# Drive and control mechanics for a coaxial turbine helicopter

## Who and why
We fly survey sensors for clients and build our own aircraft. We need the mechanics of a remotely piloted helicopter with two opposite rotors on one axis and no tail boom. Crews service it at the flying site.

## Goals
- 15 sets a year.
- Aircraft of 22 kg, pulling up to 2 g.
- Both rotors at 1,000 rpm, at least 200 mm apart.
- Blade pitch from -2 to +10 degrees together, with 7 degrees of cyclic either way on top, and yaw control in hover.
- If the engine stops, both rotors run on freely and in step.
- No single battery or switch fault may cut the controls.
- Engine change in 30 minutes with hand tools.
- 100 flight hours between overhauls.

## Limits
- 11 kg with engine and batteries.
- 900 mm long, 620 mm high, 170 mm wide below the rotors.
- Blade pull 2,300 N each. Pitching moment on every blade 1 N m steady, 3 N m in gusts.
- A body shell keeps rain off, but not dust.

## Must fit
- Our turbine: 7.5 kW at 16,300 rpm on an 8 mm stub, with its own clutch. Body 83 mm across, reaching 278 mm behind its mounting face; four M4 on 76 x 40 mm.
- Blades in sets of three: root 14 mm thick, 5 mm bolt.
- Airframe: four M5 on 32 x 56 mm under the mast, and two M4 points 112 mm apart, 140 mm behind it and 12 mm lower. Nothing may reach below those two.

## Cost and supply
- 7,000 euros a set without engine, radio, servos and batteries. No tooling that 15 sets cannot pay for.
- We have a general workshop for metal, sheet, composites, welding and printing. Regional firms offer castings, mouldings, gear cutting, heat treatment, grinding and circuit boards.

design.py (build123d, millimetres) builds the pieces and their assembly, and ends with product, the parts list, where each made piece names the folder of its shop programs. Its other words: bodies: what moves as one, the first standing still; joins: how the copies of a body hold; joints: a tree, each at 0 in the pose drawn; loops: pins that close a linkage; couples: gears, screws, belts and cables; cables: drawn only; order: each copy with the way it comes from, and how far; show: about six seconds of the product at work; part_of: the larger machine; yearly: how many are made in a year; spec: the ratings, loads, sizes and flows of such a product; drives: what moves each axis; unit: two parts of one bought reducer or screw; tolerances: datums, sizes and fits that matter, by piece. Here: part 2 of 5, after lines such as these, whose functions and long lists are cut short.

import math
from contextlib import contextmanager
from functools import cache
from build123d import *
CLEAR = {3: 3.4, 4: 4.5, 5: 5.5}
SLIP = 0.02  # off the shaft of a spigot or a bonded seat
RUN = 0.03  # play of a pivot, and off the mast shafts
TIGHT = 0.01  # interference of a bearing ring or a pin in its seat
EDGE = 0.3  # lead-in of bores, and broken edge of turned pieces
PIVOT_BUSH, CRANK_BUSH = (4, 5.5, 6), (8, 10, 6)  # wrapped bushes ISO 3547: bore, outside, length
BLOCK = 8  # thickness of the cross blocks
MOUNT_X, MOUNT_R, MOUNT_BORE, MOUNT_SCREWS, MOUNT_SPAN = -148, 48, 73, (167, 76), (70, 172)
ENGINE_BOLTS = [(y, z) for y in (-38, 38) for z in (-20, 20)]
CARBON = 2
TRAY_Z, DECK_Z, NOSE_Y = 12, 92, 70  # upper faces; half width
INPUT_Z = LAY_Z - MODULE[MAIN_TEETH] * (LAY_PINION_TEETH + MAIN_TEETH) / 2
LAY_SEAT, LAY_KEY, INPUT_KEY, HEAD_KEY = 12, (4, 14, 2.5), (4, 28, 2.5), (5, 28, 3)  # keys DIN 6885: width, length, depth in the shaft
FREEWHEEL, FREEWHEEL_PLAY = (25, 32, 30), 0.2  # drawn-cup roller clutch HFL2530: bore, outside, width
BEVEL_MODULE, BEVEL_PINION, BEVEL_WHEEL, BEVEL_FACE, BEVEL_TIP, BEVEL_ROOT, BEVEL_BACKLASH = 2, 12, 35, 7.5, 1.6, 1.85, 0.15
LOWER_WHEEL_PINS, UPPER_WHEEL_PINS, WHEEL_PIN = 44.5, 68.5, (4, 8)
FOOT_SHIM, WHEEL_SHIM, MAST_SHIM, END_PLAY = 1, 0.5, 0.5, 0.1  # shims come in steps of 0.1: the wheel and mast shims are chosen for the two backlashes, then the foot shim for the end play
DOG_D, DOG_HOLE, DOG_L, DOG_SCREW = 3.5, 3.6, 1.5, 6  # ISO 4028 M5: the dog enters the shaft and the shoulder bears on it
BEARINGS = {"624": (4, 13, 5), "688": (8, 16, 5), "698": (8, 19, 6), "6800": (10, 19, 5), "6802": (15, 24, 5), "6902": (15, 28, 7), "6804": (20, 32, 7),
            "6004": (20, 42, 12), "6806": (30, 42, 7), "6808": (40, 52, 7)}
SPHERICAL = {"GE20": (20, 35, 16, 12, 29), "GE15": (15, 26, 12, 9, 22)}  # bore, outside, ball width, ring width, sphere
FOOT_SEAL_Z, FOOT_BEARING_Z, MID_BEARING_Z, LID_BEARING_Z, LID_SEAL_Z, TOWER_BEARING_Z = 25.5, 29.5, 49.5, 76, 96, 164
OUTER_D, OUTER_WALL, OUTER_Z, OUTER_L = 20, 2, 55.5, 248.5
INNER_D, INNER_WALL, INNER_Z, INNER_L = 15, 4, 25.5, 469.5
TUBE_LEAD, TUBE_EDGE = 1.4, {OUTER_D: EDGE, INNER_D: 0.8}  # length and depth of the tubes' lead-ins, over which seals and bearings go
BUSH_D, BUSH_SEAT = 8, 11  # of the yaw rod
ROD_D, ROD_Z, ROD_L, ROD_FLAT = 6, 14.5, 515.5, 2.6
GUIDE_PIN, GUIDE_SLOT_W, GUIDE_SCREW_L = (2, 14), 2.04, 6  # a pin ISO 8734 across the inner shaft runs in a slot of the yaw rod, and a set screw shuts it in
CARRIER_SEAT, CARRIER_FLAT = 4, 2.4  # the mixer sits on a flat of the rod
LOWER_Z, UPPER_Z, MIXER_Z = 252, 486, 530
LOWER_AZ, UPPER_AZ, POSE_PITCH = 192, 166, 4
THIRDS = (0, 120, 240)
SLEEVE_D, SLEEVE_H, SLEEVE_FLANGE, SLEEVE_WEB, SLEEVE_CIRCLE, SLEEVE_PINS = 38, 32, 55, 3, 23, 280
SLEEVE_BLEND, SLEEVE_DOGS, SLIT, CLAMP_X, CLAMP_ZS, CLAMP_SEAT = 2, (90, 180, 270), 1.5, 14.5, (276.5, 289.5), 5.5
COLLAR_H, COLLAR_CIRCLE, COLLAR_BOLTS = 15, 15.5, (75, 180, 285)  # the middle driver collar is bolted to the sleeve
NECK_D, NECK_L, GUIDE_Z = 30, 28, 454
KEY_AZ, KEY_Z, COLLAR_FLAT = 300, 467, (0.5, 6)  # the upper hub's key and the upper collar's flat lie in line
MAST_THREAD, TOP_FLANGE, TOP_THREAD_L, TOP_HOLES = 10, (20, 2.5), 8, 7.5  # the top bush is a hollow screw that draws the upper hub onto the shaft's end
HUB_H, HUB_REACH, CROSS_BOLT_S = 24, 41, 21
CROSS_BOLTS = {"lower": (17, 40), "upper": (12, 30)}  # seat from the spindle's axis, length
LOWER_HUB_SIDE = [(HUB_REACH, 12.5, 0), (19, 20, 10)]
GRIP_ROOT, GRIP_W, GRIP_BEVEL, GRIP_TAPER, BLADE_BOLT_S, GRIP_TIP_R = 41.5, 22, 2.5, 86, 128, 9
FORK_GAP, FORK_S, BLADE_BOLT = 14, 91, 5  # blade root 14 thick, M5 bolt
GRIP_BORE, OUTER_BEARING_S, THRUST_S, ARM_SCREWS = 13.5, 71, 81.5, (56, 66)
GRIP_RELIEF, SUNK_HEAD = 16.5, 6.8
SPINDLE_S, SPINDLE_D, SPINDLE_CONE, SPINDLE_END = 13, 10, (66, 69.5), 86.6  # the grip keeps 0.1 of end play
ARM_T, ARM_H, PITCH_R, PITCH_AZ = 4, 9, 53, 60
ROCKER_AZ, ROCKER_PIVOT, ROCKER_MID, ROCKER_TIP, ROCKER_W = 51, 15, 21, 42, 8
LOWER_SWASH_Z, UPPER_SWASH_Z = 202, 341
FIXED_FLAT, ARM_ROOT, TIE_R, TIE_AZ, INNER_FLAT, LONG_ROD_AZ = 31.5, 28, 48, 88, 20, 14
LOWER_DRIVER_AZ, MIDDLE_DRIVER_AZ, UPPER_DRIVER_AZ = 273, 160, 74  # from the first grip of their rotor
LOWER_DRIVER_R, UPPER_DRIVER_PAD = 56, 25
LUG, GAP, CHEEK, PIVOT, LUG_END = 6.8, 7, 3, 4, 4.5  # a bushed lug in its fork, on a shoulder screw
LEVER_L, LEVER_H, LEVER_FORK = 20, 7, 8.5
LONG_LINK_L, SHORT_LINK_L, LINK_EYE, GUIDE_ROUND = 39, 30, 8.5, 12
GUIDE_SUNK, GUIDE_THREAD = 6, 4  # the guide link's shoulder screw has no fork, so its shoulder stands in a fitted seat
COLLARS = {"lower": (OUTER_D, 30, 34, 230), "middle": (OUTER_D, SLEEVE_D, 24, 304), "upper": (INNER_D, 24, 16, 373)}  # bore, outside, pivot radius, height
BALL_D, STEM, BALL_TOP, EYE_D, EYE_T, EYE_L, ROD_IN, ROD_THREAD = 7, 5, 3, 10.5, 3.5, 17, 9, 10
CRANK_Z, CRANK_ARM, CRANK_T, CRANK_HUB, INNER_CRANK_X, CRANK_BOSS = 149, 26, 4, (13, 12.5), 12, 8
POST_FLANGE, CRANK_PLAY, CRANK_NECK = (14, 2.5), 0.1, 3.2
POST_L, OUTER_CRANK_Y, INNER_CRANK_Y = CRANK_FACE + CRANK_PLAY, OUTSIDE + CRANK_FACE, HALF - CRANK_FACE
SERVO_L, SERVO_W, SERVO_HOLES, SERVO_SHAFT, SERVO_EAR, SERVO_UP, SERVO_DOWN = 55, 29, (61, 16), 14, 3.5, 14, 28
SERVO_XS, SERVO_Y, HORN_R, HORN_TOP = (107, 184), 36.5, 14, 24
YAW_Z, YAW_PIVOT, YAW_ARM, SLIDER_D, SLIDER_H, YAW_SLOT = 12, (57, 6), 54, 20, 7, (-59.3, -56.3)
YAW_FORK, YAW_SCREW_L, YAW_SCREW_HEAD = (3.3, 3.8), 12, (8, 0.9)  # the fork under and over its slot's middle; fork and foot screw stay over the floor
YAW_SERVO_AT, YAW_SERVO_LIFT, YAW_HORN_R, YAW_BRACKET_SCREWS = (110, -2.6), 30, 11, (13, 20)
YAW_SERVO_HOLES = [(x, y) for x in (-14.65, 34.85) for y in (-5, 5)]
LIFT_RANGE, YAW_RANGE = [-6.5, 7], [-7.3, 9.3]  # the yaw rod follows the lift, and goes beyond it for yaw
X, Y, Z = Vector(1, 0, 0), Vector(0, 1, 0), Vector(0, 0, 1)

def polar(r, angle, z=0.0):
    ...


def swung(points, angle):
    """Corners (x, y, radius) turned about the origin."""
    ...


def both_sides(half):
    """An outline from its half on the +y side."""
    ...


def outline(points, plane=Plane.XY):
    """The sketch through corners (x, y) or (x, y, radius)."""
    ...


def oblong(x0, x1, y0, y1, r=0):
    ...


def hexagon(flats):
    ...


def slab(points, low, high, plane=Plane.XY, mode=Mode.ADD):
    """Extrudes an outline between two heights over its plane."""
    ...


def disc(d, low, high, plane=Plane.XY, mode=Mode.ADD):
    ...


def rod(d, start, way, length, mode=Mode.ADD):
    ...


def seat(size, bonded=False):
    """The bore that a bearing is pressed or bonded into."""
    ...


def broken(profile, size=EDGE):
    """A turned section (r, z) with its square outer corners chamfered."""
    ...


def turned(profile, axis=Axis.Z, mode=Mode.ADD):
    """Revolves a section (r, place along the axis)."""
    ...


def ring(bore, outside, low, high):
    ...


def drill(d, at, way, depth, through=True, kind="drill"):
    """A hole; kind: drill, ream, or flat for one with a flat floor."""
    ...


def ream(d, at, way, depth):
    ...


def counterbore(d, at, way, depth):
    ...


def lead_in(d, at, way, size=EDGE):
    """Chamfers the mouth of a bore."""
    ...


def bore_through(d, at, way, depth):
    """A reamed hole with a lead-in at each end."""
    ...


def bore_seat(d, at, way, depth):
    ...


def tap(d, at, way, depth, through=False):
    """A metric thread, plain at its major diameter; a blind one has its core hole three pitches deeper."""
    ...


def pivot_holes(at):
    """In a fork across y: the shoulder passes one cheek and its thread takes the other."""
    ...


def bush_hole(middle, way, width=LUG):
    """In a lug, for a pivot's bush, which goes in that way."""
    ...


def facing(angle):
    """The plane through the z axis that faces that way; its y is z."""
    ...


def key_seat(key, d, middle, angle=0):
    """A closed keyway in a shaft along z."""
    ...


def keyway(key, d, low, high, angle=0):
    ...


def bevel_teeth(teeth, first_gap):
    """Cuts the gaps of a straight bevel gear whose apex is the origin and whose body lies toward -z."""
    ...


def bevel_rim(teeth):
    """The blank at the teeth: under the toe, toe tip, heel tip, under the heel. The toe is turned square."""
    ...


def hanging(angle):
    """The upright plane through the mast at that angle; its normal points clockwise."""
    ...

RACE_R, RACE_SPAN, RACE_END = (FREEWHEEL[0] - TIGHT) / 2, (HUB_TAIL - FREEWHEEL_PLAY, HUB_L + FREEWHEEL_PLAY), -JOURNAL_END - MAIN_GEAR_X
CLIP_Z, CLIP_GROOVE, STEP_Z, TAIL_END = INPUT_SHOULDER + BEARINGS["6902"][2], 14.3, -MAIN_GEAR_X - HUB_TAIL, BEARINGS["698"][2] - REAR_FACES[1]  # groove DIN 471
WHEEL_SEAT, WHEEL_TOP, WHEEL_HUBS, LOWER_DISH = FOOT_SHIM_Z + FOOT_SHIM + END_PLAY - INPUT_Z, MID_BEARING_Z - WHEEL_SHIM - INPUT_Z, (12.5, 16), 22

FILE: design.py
def lower_wheel_section():
    """The apex is the origin. The wheel is dished over the foot bearing."""
    rim, r, foot, top, hub = bevel_rim(BEVEL_WHEEL), INNER_D / 2, WHEEL_SEAT, WHEEL_TOP, WHEEL_HUBS[0]
    return [*rim, (18, rim[3][1]), (18, foot), (r + EDGE, foot), (r, foot + EDGE), (r, top - EDGE), (r + EDGE, top), (hub - EDGE, top), (hub, top - EDGE),
            (hub, foot + 3), (LOWER_DISH - 2, foot + 3), (LOWER_DISH, foot + 1), (LOWER_DISH, rim[0][1])]


def upper_wheel_section():
    """The apex is the origin, and the piece works upside down."""
    rim, r, bore = bevel_rim(BEVEL_WHEEL), OUTER_D / 2, seat("6802") / 2
    top, mouth, shaft = INPUT_Z - LID_BEARING_Z + MAST_SHIM, INPUT_Z - MID_BEARING_Z, INPUT_Z - OUTER_Z
    hub = WHEEL_HUBS[1]
    return [*rim, (hub, rim[3][1]), (hub, top + 1), (14, top + 1), (14, top), (r + EDGE, top), (r, top + EDGE), (r, shaft), (9.5, shaft), (9.5, mouth - 5), (bore, mouth - 5), (bore, mouth - EDGE), (bore + EDGE, mouth),
            (hub, mouth), (hub, rim[0][1])]


def bevel_wheel(section, first_gap, pins, hub, bore):
    with BuildPart() as wheel:
        turned(section)
        bevel_teeth(BEVEL_WHEEL, first_gap)
        for a in THIRDS:
            ream(WHEEL_PIN[0] - TIGHT, polar(hub, a + 60, pins), polar(-1, a + 60), hub - bore / 2 + 1)
    return wheel.part


LOWER_WHEEL_GAP, UPPER_WHEEL_GAP = 180 - UPPER_AZ + 180 / BEVEL_WHEEL, LOWER_AZ - 180 + 180 / BEVEL_WHEEL


@cache
def make_lower_bevel_wheel():
    return bevel_wheel(lower_wheel_section(), LOWER_WHEEL_GAP, LOWER_WHEEL_PINS - INPUT_Z, WHEEL_HUBS[0], INNER_D)


@cache
def make_upper_bevel_wheel():
    return bevel_wheel(upper_wheel_section(), UPPER_WHEEL_GAP, INPUT_Z - UPPER_WHEEL_PINS, WHEEL_HUBS[1], OUTER_D)


# ---------------------------------------------------------------- mast
def tube_skin(d, length):
    """The ground outside of a mast tube, with a lead-in at each end."""
    r = (d - RUN) / 2
    return [(r - TUBE_EDGE[d], 0), (r, TUBE_LEAD), (r, length - TUBE_LEAD), (r - TUBE_EDGE[d], length)]


def mast_tube(d, wall, length, pins):
    """pins: the height of the holes for the bevel wheel's three pins."""
    turned([(d / 2 - wall, 0), *tube_skin(d, length), (d / 2 - wall, length)])
    for a in THIRDS:
        ream(WHEEL_PIN[0], polar(d / 2, a + 60, pins), polar(-1, a + 60), wall + 1)


LOWER_COLLAR_AZ = LOWER_DRIVER_AZ - 180  # of its dog screw


@cache
def make_outer_shaft():
    with BuildPart() as tube:
        mast_tube(OUTER_D, OUTER_WALL, OUTER_L, UPPER_WHEEL_PINS - OUTER_Z)
        for a, z in [(LOWER_COLLAR_AZ, COLLARS["lower"][3]), *[(a, SLEEVE_PINS) for a in SLEEVE_DOGS]]:
            drill(DOG_HOLE, polar(OUTER_D / 2, a, z - OUTER_Z), polar(-1, a), OUTER_WALL + 1)
            lead_in(DOG_HOLE, polar(OUTER_D / 2, a, z - OUTER_Z), polar(-1, a))  # the lid's seal passes over these holes
    return tube.part


COLLAR_FLAT_Z = [COLLARS["upper"][3] - INNER_Z + side * COLLAR_FLAT[1] / 2 for side in (-1, 1)]


@cache
def make_inner_shaft():
    with BuildPart() as tube:
        mast_tube(INNER_D, INNER_WALL, INNER_L, LOWER_WHEEL_PINS - INNER_Z)
        ream(GUIDE_PIN[0] + SLIP, polar(INNER_D / 2, 180, GUIDE_Z - INNER_Z), X, INNER_D)
        drill(BUSH_D, (0, 0, 0), Z, BUSH_SEAT, False, "ream")
        lead_in(BUSH_D, (0, 0, 0), Z)
        tap(MAST_THREAD, Z * INNER_L, -Z, TOP_THREAD_L + 2)  # M10 x 1
        key_seat(HEAD_KEY, INNER_D, KEY_Z - INNER_Z, KEY_AZ)
        slab(oblong(-INNER_D, INNER_D, *COLLAR_FLAT_Z), INNER_D / 2 - COLLAR_FLAT[0], INNER_D, facing(KEY_AZ), Mode.SUBTRACT)
    return tube.part


HUB_LIP_H = UPPER_Z + HUB_H / 2 - INNER_Z - INNER_L
TOP_BORE, TOP_RELIEF = ROD_D + RUN, 8.4
TOP_BUSH_SECTION = broken([(TOP_BORE / 2, -HUB_LIP_H - TOP_THREAD_L), (MAST_THREAD / 2 - 0.7, -HUB_LIP_H - TOP_THREAD_L), (MAST_THREAD / 2, 0.7 - HUB_LIP_H - TOP_THREAD_L), (MAST_THREAD / 2, -2), (TOP_RELIEF / 2, -2),
                           (TOP_RELIEF / 2, 0), (TOP_FLANGE[0] / 2, 0), (TOP_FLANGE[0] / 2, TOP_FLANGE[1]), (TOP_BORE / 2, TOP_FLANGE[1])])


@cache
def make_top_bush():
    """Guides the yaw rod. z = 0 is under its flange, which has two holes for a pin spanner."""
    with BuildPart() as bush:
        turned(TOP_BUSH_SECTION)
        for side in (-1, 1):
            drill(2.5, (side * TOP_HOLES, 0, TOP_FLANGE[1]), -Z, TOP_FLANGE[1])
    return bush.part


GUIDE_SLOT = [GUIDE_Z - ROD_Z - YAW_RANGE[1] - GUIDE_SLOT_W / 2, GUIDE_Z - ROD_Z - YAW_RANGE[0] + GUIDE_SLOT_W / 2]
GUIDE_FLAT = [GUIDE_SLOT[0] - 2, GUIDE_SLOT[1] + 2]


@cache
def make_yaw_rod():
    with BuildPart() as shaft:
        disc(ROD_D, 0, ROD_L)
        slab(oblong(-ROD_D, -ROD_FLAT, -ROD_D, ROD_D), *GUIDE_FLAT, mode=Mode.SUBTRACT)  # lets the slot's cutter reach through from one side
        slab(oblong(-GUIDE_SLOT_W / 2, GUIDE_SLOT_W / 2, *GUIDE_SLOT, GUIDE_SLOT_W / 2), -ROD_D, ROD_D, Plane.YZ, Mode.SUBTRACT)  # the guide pin turns the rod and ends its travel
        slab(oblong(-ROD_D, -CARRIER_FLAT, -ROD_D, ROD_D), ROD_L - CARRIER_SEAT - 0.5, ROD_L, mode=Mode.SUBTRACT)
        tap(4, (0, 0, 0), Z, 10)
        tap(3, Z * ROD_L, -Z, 10)
    return shaft.part


# ---------------------------------------------------------------- heads
def spindle_seats(which):
    face = CROSS_BOLTS[which][0]
    for a in THIRDS:
        out, across = polar(1, a), polar(1, a + 90)
        bore_seat(SPINDLE_D, out * HUB_REACH, -out, HUB_REACH - SPINDLE_S)
        for side, d in ((1, 9), (-1, 12)):  # for the head, and for a socket on the nut
            counterbore(d, out * CROSS_BOLT_S + across * (face + 9) * side, across * -side, 9)
        drill(4.1, out * CROSS_BOLT_S + across * face, -across, 2 * face)


@cache
def make_lower_hub():
    arm = [(x, -y, r) for x, y, r in LOWER_HUB_SIDE[::-1]] + LOWER_HUB_SIDE + [(*tuple(polar(28.2, 60))[:2], 14)]
    with BuildPart() as hub:
        slab([p for a in THIRDS for p in swung(arm, a)], -HUB_H / 2, HUB_H / 2)
        bore_through(OUTER_D, Z * HUB_H / 2, -Z, HUB_H)
        spindle_seats("lower")
        for a in THIRDS:
            tap(4, polar(SLEEVE_CIRCLE, a + 60, HUB_H / 2), -Z, 10)
    return hub.part


SLEEVE_Z = LOWER_Z + HUB_H / 2
SLEEVE_SECTION = broken([(OUTER_D / 2, 0), (SLEEVE_FLANGE / 2, 0), (SLEEVE_FLANGE / 2, SLEEVE_WEB), (SLEEVE_D / 2, SLEEVE_WEB, SLEEVE_BLEND), (SLEEVE_D / 2, SLEEVE_H), (OUTER_D / 2, SLEEVE_H)])


@cache
def make_hub_sleeve():
    """Two bolts across its slit clamp it to the outer shaft; three dog screws set its height and phase."""
    with BuildPart() as sleeve:
        turned(SLEEVE_SECTION)
        slab(oblong(0, SLEEVE_FLANGE, -SLIT / 2, SLIT / 2), 0, SLEEVE_H, mode=Mode.SUBTRACT)
        for a in THIRDS:
            counterbore(7.5, polar(SLEEVE_CIRCLE, a + 60, SLEEVE_WEB + SLEEVE_BLEND), -Z, SLEEVE_BLEND)
            drill(CLEAR[4], polar(SLEEVE_CIRCLE, a + 60, SLEEVE_WEB), -Z, SLEEVE_WEB)
        for z in CLAMP_ZS:
            counterbore(9, (CLAMP_X, 17, z - SLEEVE_Z), -Y, 17 - CLAMP_SEAT)
            drill(CLEAR[5], (CLAMP_X, CLAMP_SEAT, z - SLEEVE_Z), -Y, CLAMP_SEAT - SLIT / 2, False, "flat")
            tap(5, (CLAMP_X, -SLIT / 2, z - SLEEVE_Z), -Y, 14.5, True)
        for a in SLEEVE_DOGS:
            tap(5, polar(SLEEVE_D / 2, a, SLEEVE_PINS - SLEEVE_Z), polar(-1, a), (SLEEVE_D - OUTER_D) / 2 + 1, True)
        for a in COLLAR_BOLTS:
            tap(3, polar(COLLAR_CIRCLE, a, SLEEVE_H), -Z, 6)
    return sleeve.part


@cache
def make_upper_hub():
    """Keyed to the inner shaft; its lip sits on the shaft's end."""
    arm, foot = [(HUB_REACH, -12), (HUB_REACH, 12), (*tuple(polar(17.5, 60))[:2], 11)], -HUB_H / 2 - NECK_L
    with BuildPart() as hub:
        slab([p for a in THIRDS for p in swung(arm, a)], -HUB_H / 2, HUB_H / 2)
        disc(NECK_D, foot, 0)
        bore_seat(INNER_D, Z * foot, Z, HUB_H + NECK_L - HUB_LIP_H)
        drill(MAST_THREAD + 0.2, Z * HUB_H / 2, -Z, HUB_LIP_H)
        keyway(HEAD_KEY, INNER_D, foot, HUB_H / 2, KEY_AZ)
        spindle_seats("upper")
        tap(4, polar(NECK_D / 2, 180, GUIDE_Z - UPPER_Z), X, (NECK_D - INNER_D) / 2 + 1, True)
    return hub.part


SPINDLE_SECTION = broken([(0, SPINDLE_S), ((SPINDLE_D - SLIP) / 2, SPINDLE_S), ((SPINDLE_D - SLIP) / 2, SPINDLE_CONE[0]), ((8 - SLIP) / 2, SPINDLE_CONE[1]), ((8 - SLIP) / 2, SPINDLE_END), (0, SPINDLE_END)])


@cache
def make_spindle():
    with BuildPart() as spindle:
        turned(SPINDLE_SECTION)
        tap(5, Z * SPINDLE_END, -Z, 13)
        drill(4.1, (SPINDLE_D / 2, 0, CROSS_BOLT_S), -X, SPINDLE_D)
    return spindle.part


@cache
def make_blade_grip():
    """x is measured from the mast."""
    w, h, tip = GRIP_W / 2, HUB_H / 2, BLADE_BOLT_S + GRIP_TIP_R
    with BuildPart() as grip:
        slab(both_sides([(GRIP_ROOT, w), (GRIP_TAPER, w), (tip, GRIP_TIP_R - 0.4, GRIP_TIP_R - 0.1)]), -h, h)
        slab(both_sides([(-w, h - GRIP_BEVEL), (GRIP_BEVEL - w, h), (w - GRIP_BEVEL, h), (w, h - GRIP_BEVEL)]), GRIP_ROOT, tip, Plane.YZ, Mode.INTERSECT)
        slab([(FORK_S, -FORK_GAP / 2, FORK_GAP / 2 - 1), (tip + 1, -FORK_GAP / 2), (tip + 1, FORK_GAP / 2), (FORK_S, FORK_GAP / 2, FORK_GAP / 2 - 1)], -w, w, Plane.XZ, Mode.SUBTRACT)
        drill(GRIP_BORE, X * GRIP_ROOT, X, OUTER_BEARING_S - GRIP_ROOT)
        bore_seat(seat("6800"), X * GRIP_ROOT, X, 2 * BEARINGS["6800"][2])
        drill(GRIP_RELIEF, X * tip, -X, tip - SPINDLE_END, False)  # its cone leads the bearings into their seat
        counterbore(seat("688"), X * tip, -X, tip - OUTER_BEARING_S)
        drill(BLADE_BOLT, (BLADE_BOLT_S, 0, h), -Z, HUB_H)
        for x in ARM_SCREWS:
            for side in (-1, 1):
                tap(3, (x, side * w, 0), Y * -side, w - GRIP_BORE / 2 + 0.5, True)
            lead_in(3, (x, -w, 0), Y, (SUNK_HEAD - 3) / 2)
    return grip.part


PITCH_BALL, PITCH_SCREW = polar(PITCH_R, PITCH_AZ), polar(1, PITCH_AZ + 90)


@cache
def make_pitch_arm():
    w = GRIP_W / 2
    finger = swung([(39, -STEM - ARM_T, 3), (PITCH_R + 4, -STEM - ARM_T, 1), (PITCH_R + 4, -STEM, 1), (37, -STEM, 5)], PITCH_AZ)
    with BuildPart() as arm:
        slab([(48.5, w, 5), (ARM_SCREWS[1] + 5, w), (ARM_SCREWS[1] + 5, w + ARM_T, 2), (50.5, w + ARM_T, 3), *finger], -ARM_H / 2, ARM_H / 2)
        for x in ARM_SCREWS:
            drill(3.2, (x, w, 0), Y, ARM_T)
        tap(3, PITCH_BALL - PITCH_SCREW * STEM, -PITCH_SCREW, ARM_T, True)
    return arm.part


@cache
def make_mixer_carrier():
    end, r, flat = ROCKER_PIVOT + LUG_END, ROD_D / 2 + RUN, CARRIER_FLAT + RUN
    arm = [(end, -LUG / 2, 1), (end, LUG / 2, 1), (6.5, LUG / 2, 2), (*tuple(polar(7.6, 60))[:2], 3), (*swung([(6.5, -LUG / 2)], 120)[0], 2)]
    with BuildPart() as carrier:
        slab([p for a in THIRDS for p in swung(arm, a)], -4, 4)
        drill(CLEAR[3], Z * 4, -Z, 8 - CARRIER_SEAT)
        with BuildSketch(Plane.XY.offset(-4)) as pocket:
            Circle(r)
            add(outline(swung(oblong(-ROD_D, -flat, -ROD_D, ROD_D), -ROCKER_AZ)), mode=Mode.SUBTRACT)
            fillet([v for v in pocket.vertices() if abs(Vector(v.X, v.Y).dot(polar(-1, -ROCKER_AZ)) - flat) < 0.01], 0.8)
        extrude(amount=CARRIER_SEAT, mode=Mode.SUBTRACT)
        for a in THIRDS:
            bush_hole(polar(ROCKER_PIVOT, a), polar(1, a - 90))
    return carrier.part


@cache
def make_rocker():
    w = GAP / 2 + CHEEK
    with BuildPart() as rocker:
        slab(both_sides([(-4.5, 4.6, 4.4), (ROCKER_TIP + 3.5, 3.4, 3.4)]), -w, w, Plane.XZ)
        for side in (-1, 1):
            slab(oblong(13, 60, side * ROCKER_W / 2, side * 10), -5, 5, mode=Mode.SUBTRACT)
        slab(oblong(-10, 7.5, -GAP / 2, GAP / 2, 2.1), -5, 5, mode=Mode.SUBTRACT)
        pivot_holes((0, 0, 0))
        for x in (ROCKER_MID, ROCKER_TIP):
            tap(3, (x, ROCKER_W / 2, 0), -Y, ROCKER_W, True)
    return rocker.part


# ---------------------------------------------------------------- swashplates: z = 0 is the middle of the ball
@cache
def make_fixed_ring():
    bore, outside, width = BEARINGS["6808"]
    with BuildPart() as plate:
        disc(2 * FIXED_FLAT + 1, -5.5, 5)
        slab(oblong(-FIXED_FLAT, FIXED_FLAT, -FIXED_FLAT, FIXED_FLAT), -6, 6, mode=Mode.INTERSECT)
        drill(outside - 4, Z * 5, -Z, 10.5)
        bore_seat(seat("6808", True), Z * 5, -Z, 5 + width / 2)
        for a in range(0, 360, 90):
            tap(3, polar(FIXED_FLAT, a), polar(-1, a), FIXED_FLAT - outside / 2 + 0.5, True)
    return plate.part


LOWER_ARMS = [(a + b, r) for a in THIRDS for b, r in ((PITCH_AZ, PITCH_R), (TIE_AZ, TIE_R))] + [(LOWER_DRIVER_AZ, LOWER_DRIVER_R)]
UPPER_ARMS = [(a + TIE_AZ, TIE_R) for a in THIRDS] + [(MIDDLE_DRIVER_AZ, TIE_R)]


def drooping_arm(r):
    """Side view of an arm that arches over the fixed ring's links."""
    belly = [(r - 2, -4, 4)] if r > TIE_R else [(r - 4, -0.5), (r - 2, -4, 3)]
    return [(ARM_ROOT, 6.5), (39, 6.5), *belly, (r + 4, -4, 3.5), (r + 4, 2.5, 3.5), (38, 12), (ARM_ROOT, 12)]


def rising_arm(r):
    return [(ARM_ROOT, -16), (34, -16), (r + 4, -2, 3.5), (r + 4, 4, 3.5), (r - 2, 4, 4), (34, -7), (ARM_ROOT, -7)]


def ball_arms(arms, shape, d, low, high):
    """A disc with its arms, blended at their roots; the balls sit beside the arms."""
    with BuildSketch(Plane.XY.offset(low), mode=Mode.PRIVATE) as root:
        Circle(d / 2)
        for a, r in arms:
            add(outline(swung(oblong(ARM_ROOT, d / 2 + 3, -STEM - ARM_T, -STEM), a)))
        fillet([v for v in root.vertices() if abs(math.hypot(v.X, v.Y) - d / 2) < 0.01 and abs(v.Y) > 1e-6], 1.6)
    extrude(root.sketch, high - low, Z)
    for a, r in arms:
        slab(shape(r), STEM, STEM + ARM_T, hanging(a))
        tap(3, polar(r, a) + polar(STEM, a - 90), polar(1, a - 90), ARM_T, True)


@cache
def make_turning_ring():
    bore, outside, width = BEARINGS["6808"]
    with BuildPart() as plate:
        turned([(0, -6), ((bore - SLIP) / 2, -6), ((bore - SLIP) / 2, width / 2), (22, width / 2), (22, 6.5), (0, 6.5)])
        ball_arms(LOWER_ARMS, drooping_arm, 66, 6.5, 12)
        drill(32, Z * -6, Z, 18)
        bore_seat(seat("GE20", True), Z * -6, Z, 12)
    return plate.part


@cache
def make_upper_outer_ring():
    bore, outside, width = BEARINGS["6806"]
    with BuildPart() as plate:
        ball_arms(UPPER_ARMS, rising_arm, 62, -16, -7)
        drill(outside - 4, Z * -7, -Z, 9)
        bore_seat(seat("6806", True), Z * -7, -Z, width)
    return plate.part


@cache
def make_upper_inner_ring():
    bore, outside, width = BEARINGS["6806"]
    with BuildPart() as plate:
        turned([(0, -14), ((bore - SLIP) / 2, -14), ((bore - SLIP) / 2, -7), (17, -7), (17, -4.5), (INNER_FLAT + 0.5, -4.5), (INNER_FLAT + 0.5, 6), (0, 6)])
        for a in THIRDS:
            slab(swung(oblong(INNER_FLAT, 25, -8, 8), a + LONG_ROD_AZ), -4.5, 6, mode=Mode.SUBTRACT)
        slab(swung(both_sides([(14, 12.5), (UPPER_DRIVER_PAD, 4)]), UPPER_DRIVER_AZ), -4.5, 6)
        drill(22, Z * 6, -Z, 20)
        bore_seat(seat("GE15", True), Z * 6, -Z, 10.5)
        for a, r in [*[(a + LONG_ROD_AZ, INNER_FLAT) for a in THIRDS], (UPPER_DRIVER_AZ, UPPER_DRIVER_PAD)]:
            tap(3, polar(r, a), polar(-1, a), r - 12.5, True)
    return plate.part


COLLAR_FOOT = SLEEVE_Z + SLEEVE_H - COLLARS["middle"][3]


def driver_collar(which):
    """z = 0 is the lever's pivot. The middle one also carries the inner shaft's top bearing."""
    bore, outside, pivot, _ = COLLARS[which]
    low, high = (COLLAR_FOOT, COLLAR_FOOT + COLLAR_H) if which == "middle" else (-4, 4)
    with BuildPart() as collar:
        with BuildSketch() as shape:
            Circle(outside / 2)
            add(outline(oblong(0, pivot + LUG_END, -LUG / 2, LUG / 2, 1)))
            fillet([v for v in shape.vertices() if abs(math.hypot(v.X, v.Y) - outside / 2) < 0.01 and abs(abs(v.Y) - LUG / 2) < 0.01], 1.6)
        extrude(amount=4, both=True)
        disc(outside, low, high)
        ream(bore, Z * high, -Z, high - low)
        lead_in(bore, Z * low, Z)
        bush_hole(X * pivot, -Y)
        if which == "middle":
            bore_seat(seat("6802"), Z * high, -Z, BEARINGS["6802"][2])
            for a in COLLAR_BOLTS:
                drill(3.2, polar(COLLAR_CIRCLE, a - MIDDLE_DRIVER_AZ, high), -Z, COLLAR_H)
        else:
            d, a = (5, LOWER_COLLAR_AZ - LOWER_DRIVER_AZ) if which == "lower" else (4, KEY_AZ - UPPER_DRIVER_AZ)
            tap(d, polar(outside / 2, a), polar(-1, a), (outside - bore) / 2 + 0.5, True)
    return collar.part


@cache
def make_lower_driver_collar():
    return driver_collar("lower")


@cache
def make_middle_driver_collar():
    return driver_collar("middle")


@cache
def make_upper_driver_collar():
    return driver_collar("upper")


@cache
def make_driver_lever():
    r, w = LEVER_H / 2, GAP / 2 + CHEEK
    with BuildPart() as lever:
        slab(oblong(-r, LEVER_L + r, -r, r, r), -w, w, Plane.XZ)
        for x0, x1 in ((-10, LEVER_FORK), (LEVER_L - LEVER_FORK, LEVER_L + 10)):
            slab(oblong(x0, x1, -GAP / 2, GAP / 2, 1.6), -r, r, mode=Mode.SUBTRACT)
        for x in (0, LEVER_L):
            pivot_holes((x, 0, 0))
    return lever.part


def hinged_link(length, width, round_end=0):
    """From its bushed pivot along +x to the face on which the ball link sits."""
    r, end = LINK_EYE / 2, length - EYE_L
    with BuildPart() as link:
        slab(both_sides([(-r, r + 0.25, r - 0.05), (end - round_end, LEVER_H / 2)]), -width / 2, width / 2, Plane.XZ)
        if round_end:
            rod(LUG, X * end, -X, round_end)
        bush_hole((0, 0, 0), -Y, width)
        tap(3, X * end, -X, 7)
    return link.part


GUIDE_L = LOWER_SWASH_Z - CRANK_Z


@cache
def make_long_driver_link():
    return hinged_link(LONG_LINK_L, LUG)


@cache
def make_short_driver_link():
    return hinged_link(SHORT_LINK_L, LUG)


@cache
def make_guide_link():
    return hinged_link(GUIDE_L, GAP + CHEEK - 0.2, GUIDE_ROUND)


# ---------------------------------------------------------------- controls
def bellcrank(way, w):
    """z = 0 is the free face; the hub points that way along z, to the side plate. w: half the width of the swashplate's arm."""
    a, r, (hub, length) = CRANK_ARM, 7, CRANK_HUB
    plate = sorted((0, way * CRANK_T))
    neck = [(10, CRANK_NECK, 5)] + [(16, CRANK_NECK, 8), (22, w, 8)] * (w > CRANK_NECK)  # passes under the tower block
    slab([(-r, r, r - 0.1), (4, r, 5), *neck, (a + 11, w, w), (a + 11, -w, w), (21, -w, 3), (3.5, -21, 3), (3.5, -a - 3.5, 3.4), (-3.5, -a - 3.5, 3.4), (-3.5, -11, 5), (-r, -4, 5)], *plate)
    slab([(5, -5, 2.1), (15, -5, 2.1), (5, -15, 2.1)], *plate, mode=Mode.SUBTRACT)
    rod(hub, (0, 0, 0), Z * way, length)
    bore_through(CRANK_BUSH[1], Z * way * length, Z * -way, length)
    tap(3, (0, -a, 0), Z * way, CRANK_T, True)
    for x in (a + 5.5, a + 8.5):
        drill(2, (x, 0, 0), Z * way, CRANK_T)


@cache
def make_bellcrank():
    with BuildPart() as crank:
        bellcrank(-1, CRANK_NECK)
        tap(3, X * CRANK_ARM, -Z, CRANK_T, True)
    return crank.part


BOSS_L, GUIDE_SHOULDER = INNER_CRANK_Y - STEM, GAP + CHEEK + GUIDE_SUNK


@cache
def make_inner_bellcrank():
    """Its boss reaches in to the link in the middle of the frame."""
    with BuildPart() as crank:
        bellcrank(1, CRANK_BOSS / 2 + 0.2)
        rod(CRANK_BOSS, X * CRANK_ARM, -Z, BOSS_L)
        bore_seat(PIVOT, (CRANK_ARM, 0, -BOSS_L), Z, GUIDE_SUNK)
        tap(3, (CRANK_ARM, 0, GUIDE_SUNK - BOSS_L), Z, BOSS_L + CRANK_T - GUIDE_SUNK, True)
    return crank.part


CRANK_POST_SECTION = broken([(2.05, 0), (POST_FLANGE[0] / 2, 0), (POST_FLANGE[0] / 2, POST_FLANGE[1]), (CRANK_BUSH[0] / 2, POST_FLANGE[1]), (CRANK_BUSH[0] / 2, POST_L), (2.05, POST_L)])
SLIDER_SECTION = broken([(seat("624", True) / 2, -SLIDER_H / 2), (SLIDER_D / 2, -SLIDER_H / 2), (SLIDER_D / 2, SLIDER_H / 2), (5.5, SLIDER_H / 2), (5.5, 2.5), (seat("624", True) / 2, 2.5)])


def plain_turned(section):
    with BuildPart() as piece:
        turned(section)
    return piece.part


@cache
def make_crank_post():
    """Bolted to the side plate on its wide flange."""
    return plain_turned(CRANK_POST_SECTION)


@cache
def make_yaw_slider():
    with BuildPart() as slider:
        turned(SLIDER_SECTION)
        for side in (-1, 1):
            ream(PIVOT, Y * side * SLIDER_D / 2, Y * -side, 4)
    return slider.part


@cache
def make_yaw_lever():
    """The bushed pivot is the origin; the slider's pins run in the slots of the fork."""
    x, z, gap, r = -YAW_PIVOT[0], YAW_Z - YAW_PIVOT[1], SLIDER_D / 2 + 0.2, (PIVOT + RUN) / 2
    tip, low, high = YAW_SLOT[0] - 4.2, z - YAW_FORK[0], z + YAW_FORK[1]
    with BuildPart() as lever:
        slab([(tip, low, 3.5), (x + 6, low, 20), (-8, -4.3, 20), (7, -4.3, 4), (3.5, YAW_ARM + 3.5, 3.4), (-3.5, YAW_ARM + 3.5, 3.4), (-4, 4, 5.2), (x + 6, high, 20), (tip, high, 3.5)],
             -gap - CHEEK, gap + CHEEK, Plane.XZ)
        for side in (-1, 1):
            slab(oblong(x + 16, 10, side * LUG / 2, side * 20), -10, 70, mode=Mode.SUBTRACT)
        slab(oblong(x - 20, x + 12, -gap, gap, 4), -10, 20, mode=Mode.SUBTRACT)
        slab(oblong(YAW_SLOT[0] - r, YAW_SLOT[1] + r, z - r, z + r, r), -20, 20, Plane.XZ, Mode.SUBTRACT)
        bush_hole((0, 0, 0), -Y)
        tap(3, (0, LUG / 2, YAW_ARM), -Y, LUG, True)
    return lever.part


@cache
def make_yaw_bracket():
    w, h = GAP / 2 + CHEEK, TRAY_Z - CARBON - YAW_PIVOT[1]
    with BuildPart() as bracket:
        slab(oblong(-4.5, YAW_BRACKET_SCREWS[1] + 4, -w, w, 1), -h, h)
        slab(oblong(-10, 9.5, -GAP / 2, GAP / 2, 2.1), -h, h, mode=Mode.SUBTRACT)
        pivot_holes((0, 0, 0))
        for x in YAW_BRACKET_SCREWS:
            tap(3, (x, 0, h), -Z, 2 * h, True)
    return bracket.part


@cache
def make_link_rod(length):
    """Steel rod with M3 at both ends."""
    return plain_turned(ring(0, 3, 0, length))


@cache
def make_rod_sleeve(length):
    return plain_turned(ring(3.1, 4.5, 0, length))


# ---------------------------------------------------------------- standard parts
def shank(d, length):
    return [(d / 2, 0), (d / 2, 0.12 * d - length), (0.38 * d, -length), (0, -length)]


KEY_SIZE = {3: 2.5, 4: 3, 5: 4}


@cache
def make_cap_screw(d, length):
    head = {3: 5.5, 4: 7, 5: 8.5}[d] / 2
    with BuildPart() as screw:
        turned([(0, d), (head - 0.09 * d, d), (head, 0.9 * d), (head, 0), *shank(d, length)])
        slab(hexagon(KEY_SIZE[d]), 0.45 * d, d, mode=Mode.SUBTRACT)
    return screw.part


@cache
def make_button_screw(d, length):
    with BuildPart() as screw:
        turned([(0, 0.55 * d), (0.42 * d, 0.55 * d), (0.75 * d, 0.37 * d), (0.95 * d, 0.09 * d), (0.95 * d, 0), *shank(d, length)])
        slab(hexagon(KEY_SIZE[d] - 0.5), 0.2 * d, d, mode=Mode.SUBTRACT)
    return screw.part


@cache
def make_low_screw(d, length, head, height):
    with BuildPart() as screw:
        turned([(0, height), (head / 2 - EDGE, height), (head / 2, height - EDGE), (head / 2, 0), *shank(d, length)])
        slab(hexagon(d / 2), height - d / 2, height, mode=Mode.SUBTRACT)
    return screw.part


@cache
def make_set_screw(d, length):
    with BuildPart() as screw:
        turned([(0, 0), *shank(d, length)])
        slab(hexagon(d / 2), -0.6 * d, 0, mode=Mode.SUBTRACT)
    return screw.part


@cache
def make_sunk_screw(d, length):
    """z = 0 is the top of the head."""
    with BuildPart() as screw:
        turned([(0, 0), (1.12 * d, 0), (d / 2, -0.62 * d), *shank(d, length)[1:]])
        slab(hexagon(KEY_SIZE[d] - 0.5), -0.44 * d, 0, mode=Mode.SUBTRACT)
    return screw.part


@cache
def make_dog_screw():
    shoulder = DOG_L - DOG_SCREW
    with BuildPart() as screw:
        turned([(0, 0), (2.5, 0), (2.5, shoulder), (DOG_D / 2, shoulder), (DOG_D / 2, 0.2 - DOG_SCREW), (DOG_D / 2 - 0.2, -DOG_SCREW), (0, -DOG_SCREW)])
        slab(hexagon(2.5), -2.5, 0, mode=Mode.SUBTRACT)
    return screw.part


@cache
def make_shoulder_screw(head, height, d, length, thread_l):
    """With an M3 thread; z = 0 is under the head."""
    with BuildPart() as screw:
        turned([(0, height), (head / 2 - EDGE, height), (head / 2, height - EDGE), (head / 2, 0), (d / 2, 0), (d / 2, 0.2 - length), (d / 2 - 0.2, -length), *[(r, z - length) for r, z in shank(3, thread_l)]])
        slab(hexagon(2), 0.8, height, mode=Mode.SUBTRACT)
    return screw.part


@cache
def make_lock_nut(d):
    flats = {3: 5.5, 4: 7}[d]
    with BuildPart() as nut:
        slab(hexagon(flats), 0, 0.8 * d)
        turned([(0, 0.8 * d), (0.47 * flats, 0.8 * d), (0.47 * flats, d + 0.5), (0.4 * flats, d + 1), (0, d + 1)])
        disc(d, 0, d + 1, mode=Mode.SUBTRACT)
    return nut.part


@cache
def make_thin_nut(d, flats):
    with BuildPart() as nut:
        slab(hexagon(flats), 0, 3)
        turned([(d / 2, 0), (flats / 2, 0), (0.6 * flats, 0.8), (0.6 * flats, 2.2), (flats / 2, 3), (d / 2, 3)], mode=Mode.INTERSECT)
    return nut.part

@cache
def make_ring(bore, outside, height):
    """Washers, shims, plain bushes and pins."""
    return plain_turned(ring(bore, outside, 0, height))


@cache
def make_wrapped_bush(bore, outside, length):
    return plain_turned(ring(bore + RUN, outside + RUN, 0, length))


@cache
def make_dowel(d, length):
    return plain_turned(broken(ring(0, d, 0, length), 0.1 * d))


@cache
def make_standoff(length, stud):
    with BuildPart() as standoff:
        slab(hexagon(5.5), 0, length)
        if stud:
            turned([(0, 0), *shank(3, stud)])
        disc(3, length - 8 if stud else 0, length, mode=Mode.SUBTRACT)
    return standoff.part


@cache
def make_key(width, length, _):
    with BuildPart() as key:
        slab(oblong(-width / 2, width / 2, -length / 2, length / 2, width / 2), 0, width)
    return key.part


@cache
def make_circlip():
    with BuildPart() as clip:
        turned(ring(CLIP_GROOVE, 18.7, 0, 1))
        slab(oblong(6, 10.7, -3.6, 3.6, 1), 0, 1)
        disc(CLIP_GROOVE, 0, 1, mode=Mode.SUBTRACT)
        slab(oblong(4, 12, -0.5, 0.5), 0, 1, mode=Mode.SUBTRACT)
    return clip.part


def raceway(size, play):
    """The groove of a ball bearing's inner ring."""
    bore, outside, width = BEARINGS[size]
    shoulder = bore / 2 + 0.16 * (outside - bore) + play
    return [(shoulder, 0.3 * width), (shoulder - 0.05 * (outside - bore), width / 2), (shoulder, 0.7 * width)]


@cache
def make_inner_ring(size):
    bore, outside, width = BEARINGS[size]
    groove = raceway(size, 0)
    return plain_turned(broken([(bore / 2, 0), (groove[0][0], 0), *groove, (groove[0][0], width), (bore / 2, width)]))


@cache
def make_outer_ring(size):
    bore, outside, width = BEARINGS[size]
    balls, land, r = raceway(size, 0.05), (bore + 0.7 * (outside - bore)) / 2, outside / 2
    lip = balls[0][0]
    return plain_turned([(lip, 0.3), (land, 0.3), (land, 0), (r - 0.3, 0), (r, 0.3), (r, width - 0.3), (r - 0.3, width), (land, width), (land, width - 0.3), (lip, width - 0.3), *balls[::-1]])
    return plain_turned([(lip, 0.3), (land, 0.3), (land, 0), (r - 0.3, 0), (r, 0.3), (r, width - 0.3), (r - 0.3, width), (land, width), (land, width - 0.3), (lip, width - 0.3)])


@cache
def make_thrust_cage():
    return plain_turned([(4.1, 0), (8, 0), (8, 1.5), (7.5, 1.5), (7.5, 3.45), (4.1, 3.45)])


@cache
def make_freewheel():
    """The drawn cup."""
    bore, outside, width = FREEWHEEL
    lip, wall, r = bore / 2 + 1, outside / 2 - 1, outside / 2
    return plain_turned([(lip, 0), (r - 0.5, 0), (r, 0.5), (r, width - 0.5), (r - 0.5, width), (lip, width), (lip, width - 1), (wall, width - 1), (wall, 1), (lip, 1)])


@cache
def make_freewheel_rollers():
    bore, outside, width = FREEWHEEL
    return plain_turned(ring(2 * RACE_R - 2 * TIGHT, outside - 2, 1, width - 1))


@cache
def make_swash_ball(size):
    bore, outside, width, ring_width, sphere = SPHERICAL[size]
    with BuildPart() as ball:
        Sphere(sphere / 2)
        turned(ring(bore, outside, -width / 2, width / 2), mode=Mode.INTERSECT)
    return ball.part


@cache
def make_swash_socket(size):
    bore, outside, width, ring_width, sphere = SPHERICAL[size]
    with BuildPart() as socket:
        turned(broken(ring(bore, outside, -ring_width / 2, ring_width / 2)))
        Sphere(sphere / 2 + 0.04, mode=Mode.SUBTRACT)
    return socket.part


@cache
def make_lip_seal(bore, outside, width):
    """Open toward +z; the lip is 0.3 under its shaft, and the rubber jacket 0.3 over its seat."""
    r, o, back, top = bore / 2, (outside + 0.3) / 2, 0.28 * width, width - 0.4
    return plain_turned([(r + 1, 0), (o - 0.3, 0), (o, 0.4), (o, top), (o - 0.3, width), (o - 1.1, width), (o - 1.1, back), (r + 1.8, back), (r + 1.8, top), (r + 1, top), (r - 0.15, 0.7 * width), (r + 0.9, back)])


@cache
def make_o_ring(bore, cord):
    with BuildPart() as seal:
        Torus((bore + cord) / 2, cord / 2)
    return seal.part


@cache
def make_grommet():
    return plain_turned([(3.5, -1.5), (6.5, -1.5), (6.5, 0), (5, 0), (5, CARBON), (6.5, CARBON), (6.5, CARBON + 1.5), (3.5, CARBON + 1.5)])


@cache
def make_oil_plug():
    with BuildPart() as plug:
        turned([(0, 1.5), (7.5, 1.5), (7.5, 0), *shank(10, 5)])
        slab(hexagon(12), 1.5, 5)
        disc(7, 4, 5, mode=Mode.SUBTRACT)
    return plug.part


@cache
def make_screw_plug(d, flats, height, vent=0):
    with BuildPart() as plug:
        turned([(0, 1), (flats / 2, 1), (flats / 2, 0), *shank(d, 6)])
        slab(hexagon(flats), 1, height)
        if vent:
            disc(vent, -6, height, mode=Mode.SUBTRACT)
    return plug.part


@cache
def make_link_ball():
    """The screw runs along z; the stem stands on the lever."""
    with BuildPart() as ball:
        Sphere(BALL_D / 2)
        turned([(0, -STEM), (2.75, -STEM), (2.75, 0.5 - STEM), (2.1, -3.6), (2.1, BALL_TOP), (0, BALL_TOP)])
        turned(ring(3.1, 2 * BALL_D, -STEM, BALL_TOP), mode=Mode.INTERSECT)
    return ball.part


@cache
def make_link_eye():
    with BuildPart() as eye:
        turned([(0, 4), (1.7, 4), (2.75, 7.5), (2.75, EYE_L - 2), (2.3, EYE_L), (1.5, EYE_L), (1.5, ROD_IN - 1.5), (0, ROD_IN - 1.5)], Axis.X)
        disc(EYE_D, -EYE_T / 2, EYE_T / 2)
        Sphere(BALL_D / 2 + 0.03, mode=Mode.SUBTRACT)
    return eye.part


@cache
def make_cable_tie(w, h, r):
    """Drawn tight round a section of that size."""
    with BuildPart() as tie:
        slab(oblong(-w / 2 - 1, w / 2 + 1, -h / 2 - 1, h / 2 + 1, r + 1), -1.8, 1.8)
        slab(oblong(-2.5, 2.5, h / 2, h / 2 + 5, 0.8), -2.5, 2.5)
        slab(oblong(-w / 2, w / 2, -h / 2, h / 2, r), -3, 3, mode=Mode.SUBTRACT)
    return tie.part


# ---------------------------------------------------------------- servos and equipment, as sold
def servo_case(x0, x1, width, down, up, ear, holes):
    """The output is on the z axis, z = 0 under the ears."""
    with BuildPart() as case:
        slab(oblong(x0, x1, -width / 2, width / 2, 2), -down, up)
        chamfer(case.faces().sort_by(Axis.Z)[-1].edges(), 1)
        slab(oblong(min(h[0] for h in holes) - 4, max(h[0] for h in holes) + 4, -width / 2 + 1, width / 2 - 1, 2), 0, ear)
        disc(15, up, up + 2)
        slab(oblong(x0, x0 + 1, -3.5, 3.5), 2 - down, 6 - down, mode=Mode.SUBTRACT)  # the lead leaves here
        disc(6.1, up - 6, up + 2, mode=Mode.SUBTRACT)
        for x, y in holes:
            rod(3.2, (x, y, 0), Z, ear, Mode.SUBTRACT)
    return case.part


@cache
def make_servo_case():
    holes = [(SERVO_SHAFT + i * SERVO_HOLES[0] / 2, j * SERVO_HOLES[1] / 2) for i in (-1, 1) for j in (-1, 1)]
    return servo_case(SERVO_SHAFT - SERVO_L / 2, SERVO_SHAFT + SERVO_L / 2, SERVO_W, SERVO_DOWN, SERVO_UP, SERVO_EAR, holes)


@cache
def make_servo_arm():
    """Output shaft with its double aluminium arm."""
    with BuildPart() as arm:
        slab(both_sides([(-5.5, 0), (-3.2, 29, 3), (3.2, 29, 3), (5.5, 0)]), HORN_TOP - 4, HORN_TOP)
        disc(11, SERVO_UP + 2.1, HORN_TOP - 1)
        disc(6, SERVO_UP - 5.9, HORN_TOP - 1)
        disc(6, HORN_TOP - 1, HORN_TOP, mode=Mode.SUBTRACT)
        disc(3, HORN_TOP - 9, HORN_TOP, mode=Mode.SUBTRACT)
        for side in (-1, 1):
            for d, y in ((3, HORN_R), (2, 18), (2, 22), (2, 26)):
                rod(d, (0, side * y, HORN_TOP - 4), Z, 4, Mode.SUBTRACT)
    return arm.part


YAW_HORN_TOP = 17


@cache
def make_yaw_servo_case():
    return servo_case(-10.1, 30.3, 20, 26.7, 10, 2.5, YAW_SERVO_HOLES)


@cache
def make_yaw_servo_arm():
    with BuildPart() as arm:
        slab([(-5, -5, 4.5), (5, -5, 4.5), (3.3, YAW_HORN_R + 3.5, 3), (-3.3, YAW_HORN_R + 3.5, 3)], YAW_HORN_TOP - 4, YAW_HORN_TOP)
        disc(6, 4.1, YAW_HORN_TOP - 1)
        rod(3, (0, YAW_HORN_R, YAW_HORN_TOP - 4), Z, 4, Mode.SUBTRACT)
    return arm.part


@cache
def make_pack(length, width, height, r):
    with BuildPart() as pack:
        slab(oblong(-width / 2, width / 2, 0, height, r), -length / 2, length / 2, Plane.YZ)
        chamfer(pack.faces().filter_by(Axis.X).edges(), 1)
    return pack.part


SOCKET = 3  # how far a row of sockets stands out


@cache
def make_electronics(length, width, height):
    """A case with a row of keyed sockets at each end."""
    with BuildPart() as case:
        slab(oblong(-length / 2, length / 2, -width / 2, width / 2, 2), 0, height)
        slab(oblong(-length / 2 - SOCKET, length / 2 + SOCKET, 2 - width / 2, width / 2 - 2), height / 2 - 4, height / 2 + 4)
    return case.part


TUBE_D, PORT_D = 3, 6  # every fuel and gas port is a push-in socket for the tube


@cache
def make_fuel_pump():
    with BuildPart() as pump:
        slab(oblong(0, 14, -12, 12, 2), 0, 24)
        slab(oblong(10, 48, -9, 9), 0, 4)
        rod(22, (14, 0, 13), X, 36)
        for y in (-6, 6):
            rod(PORT_D, (0, y, 17), -X, 6)
            rod(TUBE_D, (-6, y, 17), X, 10, Mode.SUBTRACT)
    return pump.part


VALVE_PORT = 10.5


@cache
def make_valve():
    with BuildPart() as valve:
        slab(oblong(-14, 14, -7, 7, 1.5), 0, 8)
        disc(13, 8, 24)
        for x in (-VALVE_PORT, VALVE_PORT):
            rod(PORT_D, (x, 0, 8), Z, 6)
            rod(TUBE_D, (x, 0, 3), Z, 11, Mode.SUBTRACT)
    return valve.part


@cache
def make_gas_coupling():
    with BuildPart() as coupling:
        turned([(0, -16), (2.4, -16), (2.4, -9), (3, -9), (3, 3), (4.5, 3), (4.5, 6), (5.5, 7), (5.5, 16), (4, 17), (4, 21), (0, 21)])
        slab(hexagon(9), 0, 3)
        disc(2, -16, 21, mode=Mode.SUBTRACT)
        disc(TUBE_D, -16, -6, mode=Mode.SUBTRACT)
    return coupling.part


@cache
def make_fuel_filter():
    bore, port = TUBE_D / 2, PORT_D / 2
    return plain_turned([(bore, -22), (port, -22), (port, -16), (7, -13), (7, 0), (9, 0), (9, 5), (4, 8), (port, 9), (port, 15), (bore, 15), (bore, 5), (5.5, 3), (5.5, -12), (bore, -14)])


@cache
def make_push_in(length, tube):
    """A straight push-in fitting; its M5 stud points down from z = 0."""
    with BuildPart() as fitting:
        turned([(0, -4), (2.5, -4), (2.5, 4), (4.2, 4), (4.2, length - 3), (3, length - 3), (3, length - 1.5), (4.2, length - 1.5), (4.2, length), (tube / 2, length), (tube / 2, length - 12), (0, length - 12)])
        slab(hexagon(8), 0, 4)
        disc(2, -4, length, mode=Mode.SUBTRACT)
    return fitting.part


@cache
def make_push_in_tee():
    with BuildPart() as tee:
        turned([(0, -13), (4, -13), (4, -11.5), (3, -11.5), (3, -10), (4, -10), (4, 10), (3, 10), (3, 11.5), (4, 11.5), (4, 13), (0, 13)], Axis.X)
        turned([(0, -12), (3.9, -12), (3.9, -10.5), (3, -10.5), (3, -9), (3.9, -9), (3.9, 0), (0, 0)])
        rod(3, (-13, 0, 0), X, 26, Mode.SUBTRACT)
        disc(4, -12, -4.5, mode=Mode.SUBTRACT)
        disc(2, -5, 0, mode=Mode.SUBTRACT)
    return tee.part


# ---------------------------------------------------------------- the turbine, as sold: x as in the product, its axis the x axis
CAN_R, CAN_X, INTAKE_X, DUCT_X, EXHAUST_X, FLANGE_X = 41.5, -357, -381, -264, -207, -165
MOUNT_FACE, SHROUD_END, AIR_X, OIL_X = MOUNT_X - BLOCK / 2, -110, -316, -135
AIR_SEAT, OIL_SEAT = CAN_R + 1, 36.2


def around(count, first=0):
    """Planes through the turbine's axis: x along it, y outward."""
    return [Plane((0, 0, 0), x_dir=X, z_dir=Vector(0, -math.sin(a), math.cos(a))) for a in (math.radians(first + 360 * k / count) for k in range(count))]


def vanes(count, x, root, tip, chord, angle):
    """A row of flat blades, set at an angle to the axis."""
    blade = Solid.make_box(chord, tip - root, 0.8, Plane((-chord / 2, root, -0.4))).rotate(Axis.Y, angle).translate(X * x)
    add([blade.rotate(Axis.X, 360 * k / count) for k in range(count)])


@cache
def make_starter():
    with BuildPart() as pod:
        turned([(0, -430), (13, -430, 7), (13, -405), (12, -404), (12, -392, 8), (7, -383), (1.6, -383), (1.6, -390), (0, -390)], Axis.X)
        for plane in around(3, 55):
            slab([(-404, 10), (-401, 12.5), (INTAKE_X - 5, 27), (INTAKE_X - 5, 31), (INTAKE_X, 31), (INTAKE_X, 25), (-391, 10)], -2.5, 2.5, plane)
            rod(3, plane.from_local_coords((INTAKE_X - 5, 29, 0)), -X, 4)
    return pod.part


@cache
def make_intake_cover():
    return turbine_round([(24, INTAKE_X, 2), (32, INTAKE_X), (CAN_R, -372, 12), (CAN_R, CAN_X), (30.5, CAN_X), (29.5, -360), (21, -364, 6), (21, -376)])


def turbine_round(section):
    with BuildPart() as part:
        turned(section, Axis.X)
    return part.part


@cache
def make_turbine_can():
    """With diffuser and shaft tunnel."""
    with BuildPart() as can:
        turned([(CAN_R, CAN_X), (CAN_R, -278), (37, DUCT_X, 3), (28, DUCT_X), (28, DUCT_X - 1), (36, DUCT_X - 1), (CAN_R - 1, -278), (CAN_R - 1, CAN_X)], Axis.X)
        turned([(4.05, -354), (36, -354), (36, -349), (11, -349), (9, -340), (9, -272), (4.05, -272)], Axis.X)
        vanes(12, -351.5, 35, CAN_R - 0.6, 5, 25)
        for plane in around(8, 8):
            rod(4, plane.from_local_coords((CAN_X + 3.5, CAN_R - 0.5, 0)), plane.y_dir, 2.8)
        rod(9, (AIR_X, 0, AIR_SEAT), -Z, 5)
        rod(5, (AIR_X, 0, AIR_SEAT), -Z, 5, Mode.SUBTRACT)
        rod(7, (-311, -26.2, -31.5), (0, -0.64, -0.77), 6)  # thermocouple socket
        slab(oblong(CAN_X, CAN_X + 14, -9, 9, 1), -CAN_R - 4, -CAN_R + 1)  # loom socket
    return can.part


@cache
def make_combustor():
    with BuildPart() as liner:
        turned([(9, -339), (35, -339, 5), (35, -280), (29, DUCT_X - 1), (28, DUCT_X - 1), (34.2, -280), (34.2, -338.2, 4), (14, -338.2), (14, -274), (13.2, -274), (13.2, -337), (9, -337)], Axis.X)
        for plane in around(6):
            rod(4, plane.from_local_coords((-338.5, 24, 0)), X, 45)  # vaporiser sticks
    return liner.part


@cache
def make_interstage_duct():
    with BuildPart() as duct:
        turned([(28, DUCT_X), (34, DUCT_X), (34, DUCT_X + 2), (29, DUCT_X + 2), (29, -253, 4), (36, -243, 8), (36, -215), (37.5, -215), (37.5, EXHAUST_X), (35, EXHAUST_X), (35, -242), (28, -252)], Axis.X)
        turned([(0, -250), (17, -250), (21, -240), (21, -222), (0, -222)], Axis.X)
        vanes(11, -230, 20, 35.5, 12, 40)  # guide vanes
        for plane in around(10, 10):
            rod(3.6, plane.from_local_coords((DUCT_X + 2, 31.7, 0)), X, 2.5)
        for plane in around(3, 70):
            rod(5, plane.from_local_coords((-230, 35.5, 0)), plane.y_dir, 3)
    return duct.part


EXHAUST_ROWS = [(0, -187, 19, 38, 0), (22, -187, 19.5, 35, 0), (42, -188, 21, 26.5, 3), (58, -190.5, 22, 22.8, 7), (72, -194, 22.5, 22.5, 10)]  # y, middle x, half width, half height, sweep


def exhaust_body(wall, past=0, thin=None):
    wires = []
    for side, (y, x, a, b, sweep) in [(-1, row) for row in EXHAUST_ROWS[:0:-1]] + [(1, row) for row in EXHAUST_ROWS]:
        normal = Vector(-side * math.sin(math.radians(sweep)), math.cos(math.radians(sweep)), 0)
        plane = Plane(Vector(x, side * y, 0) + normal * side * past * (y == EXHAUST_ROWS[-1][0]), x_dir=Z, z_dir=normal)
        wires.append(Wire([Edge.make_ellipse(b - wall + 0.01, thin or a - wall, plane)]))
    return Solid.make_loft(wires)


@cache
def make_exhaust():
    with BuildPart() as exhaust:
        add(exhaust_body(0))
        add(exhaust_body(-0.9, -0.5, 1.6))  # the welded seam of its half shells
        turned([(0, EXHAUST_X), (35.5, EXHAUST_X), (35.5, -190), (0, -190)], Axis.X)
        turned([(0, -180), (21, -180), (19, FLANGE_X), (0, FLANGE_X)], Axis.X)
        add(exhaust_body(1, 0.5), mode=Mode.SUBTRACT)
        turned([(0, EXHAUST_X), (34.5, EXHAUST_X), (34.5, -189), (12, -189), (12, FLANGE_X), (0, FLANGE_X)], Axis.X, Mode.SUBTRACT)
        rod(76, X * EXHAUST_X, -X, 10, Mode.SUBTRACT)
    return exhaust.part


@cache
def make_engine_flange():
    """With the power turbine's bearing tunnel."""
    with BuildPart() as flange:
        slab(both_sides([(-43, 25, 4), (-15, 36, 30), (15, 36, 30), (43, 25, 4)]), FLANGE_X, FLANGE_X + 4, Plane.YZ)
        turned([(0, -208), (17, -208), (11.9, -196), (11.9, FLANGE_X), (0, FLANGE_X)], Axis.X)
        rod(8.1, X * -208, X, 50, Mode.SUBTRACT)
        for y, z in ENGINE_BOLTS:
            rod(8, (FLANGE_X + 4, y, z), X, MOUNT_FACE - FLANGE_X - 4)
            rod(4, (MOUNT_FACE, y, z), -X, 10, Mode.SUBTRACT)
        for plane in around(6, 30):
            rod(5, plane.from_local_coords((FLANGE_X, 28, 0)), -X, 2.5)
    return flange.part
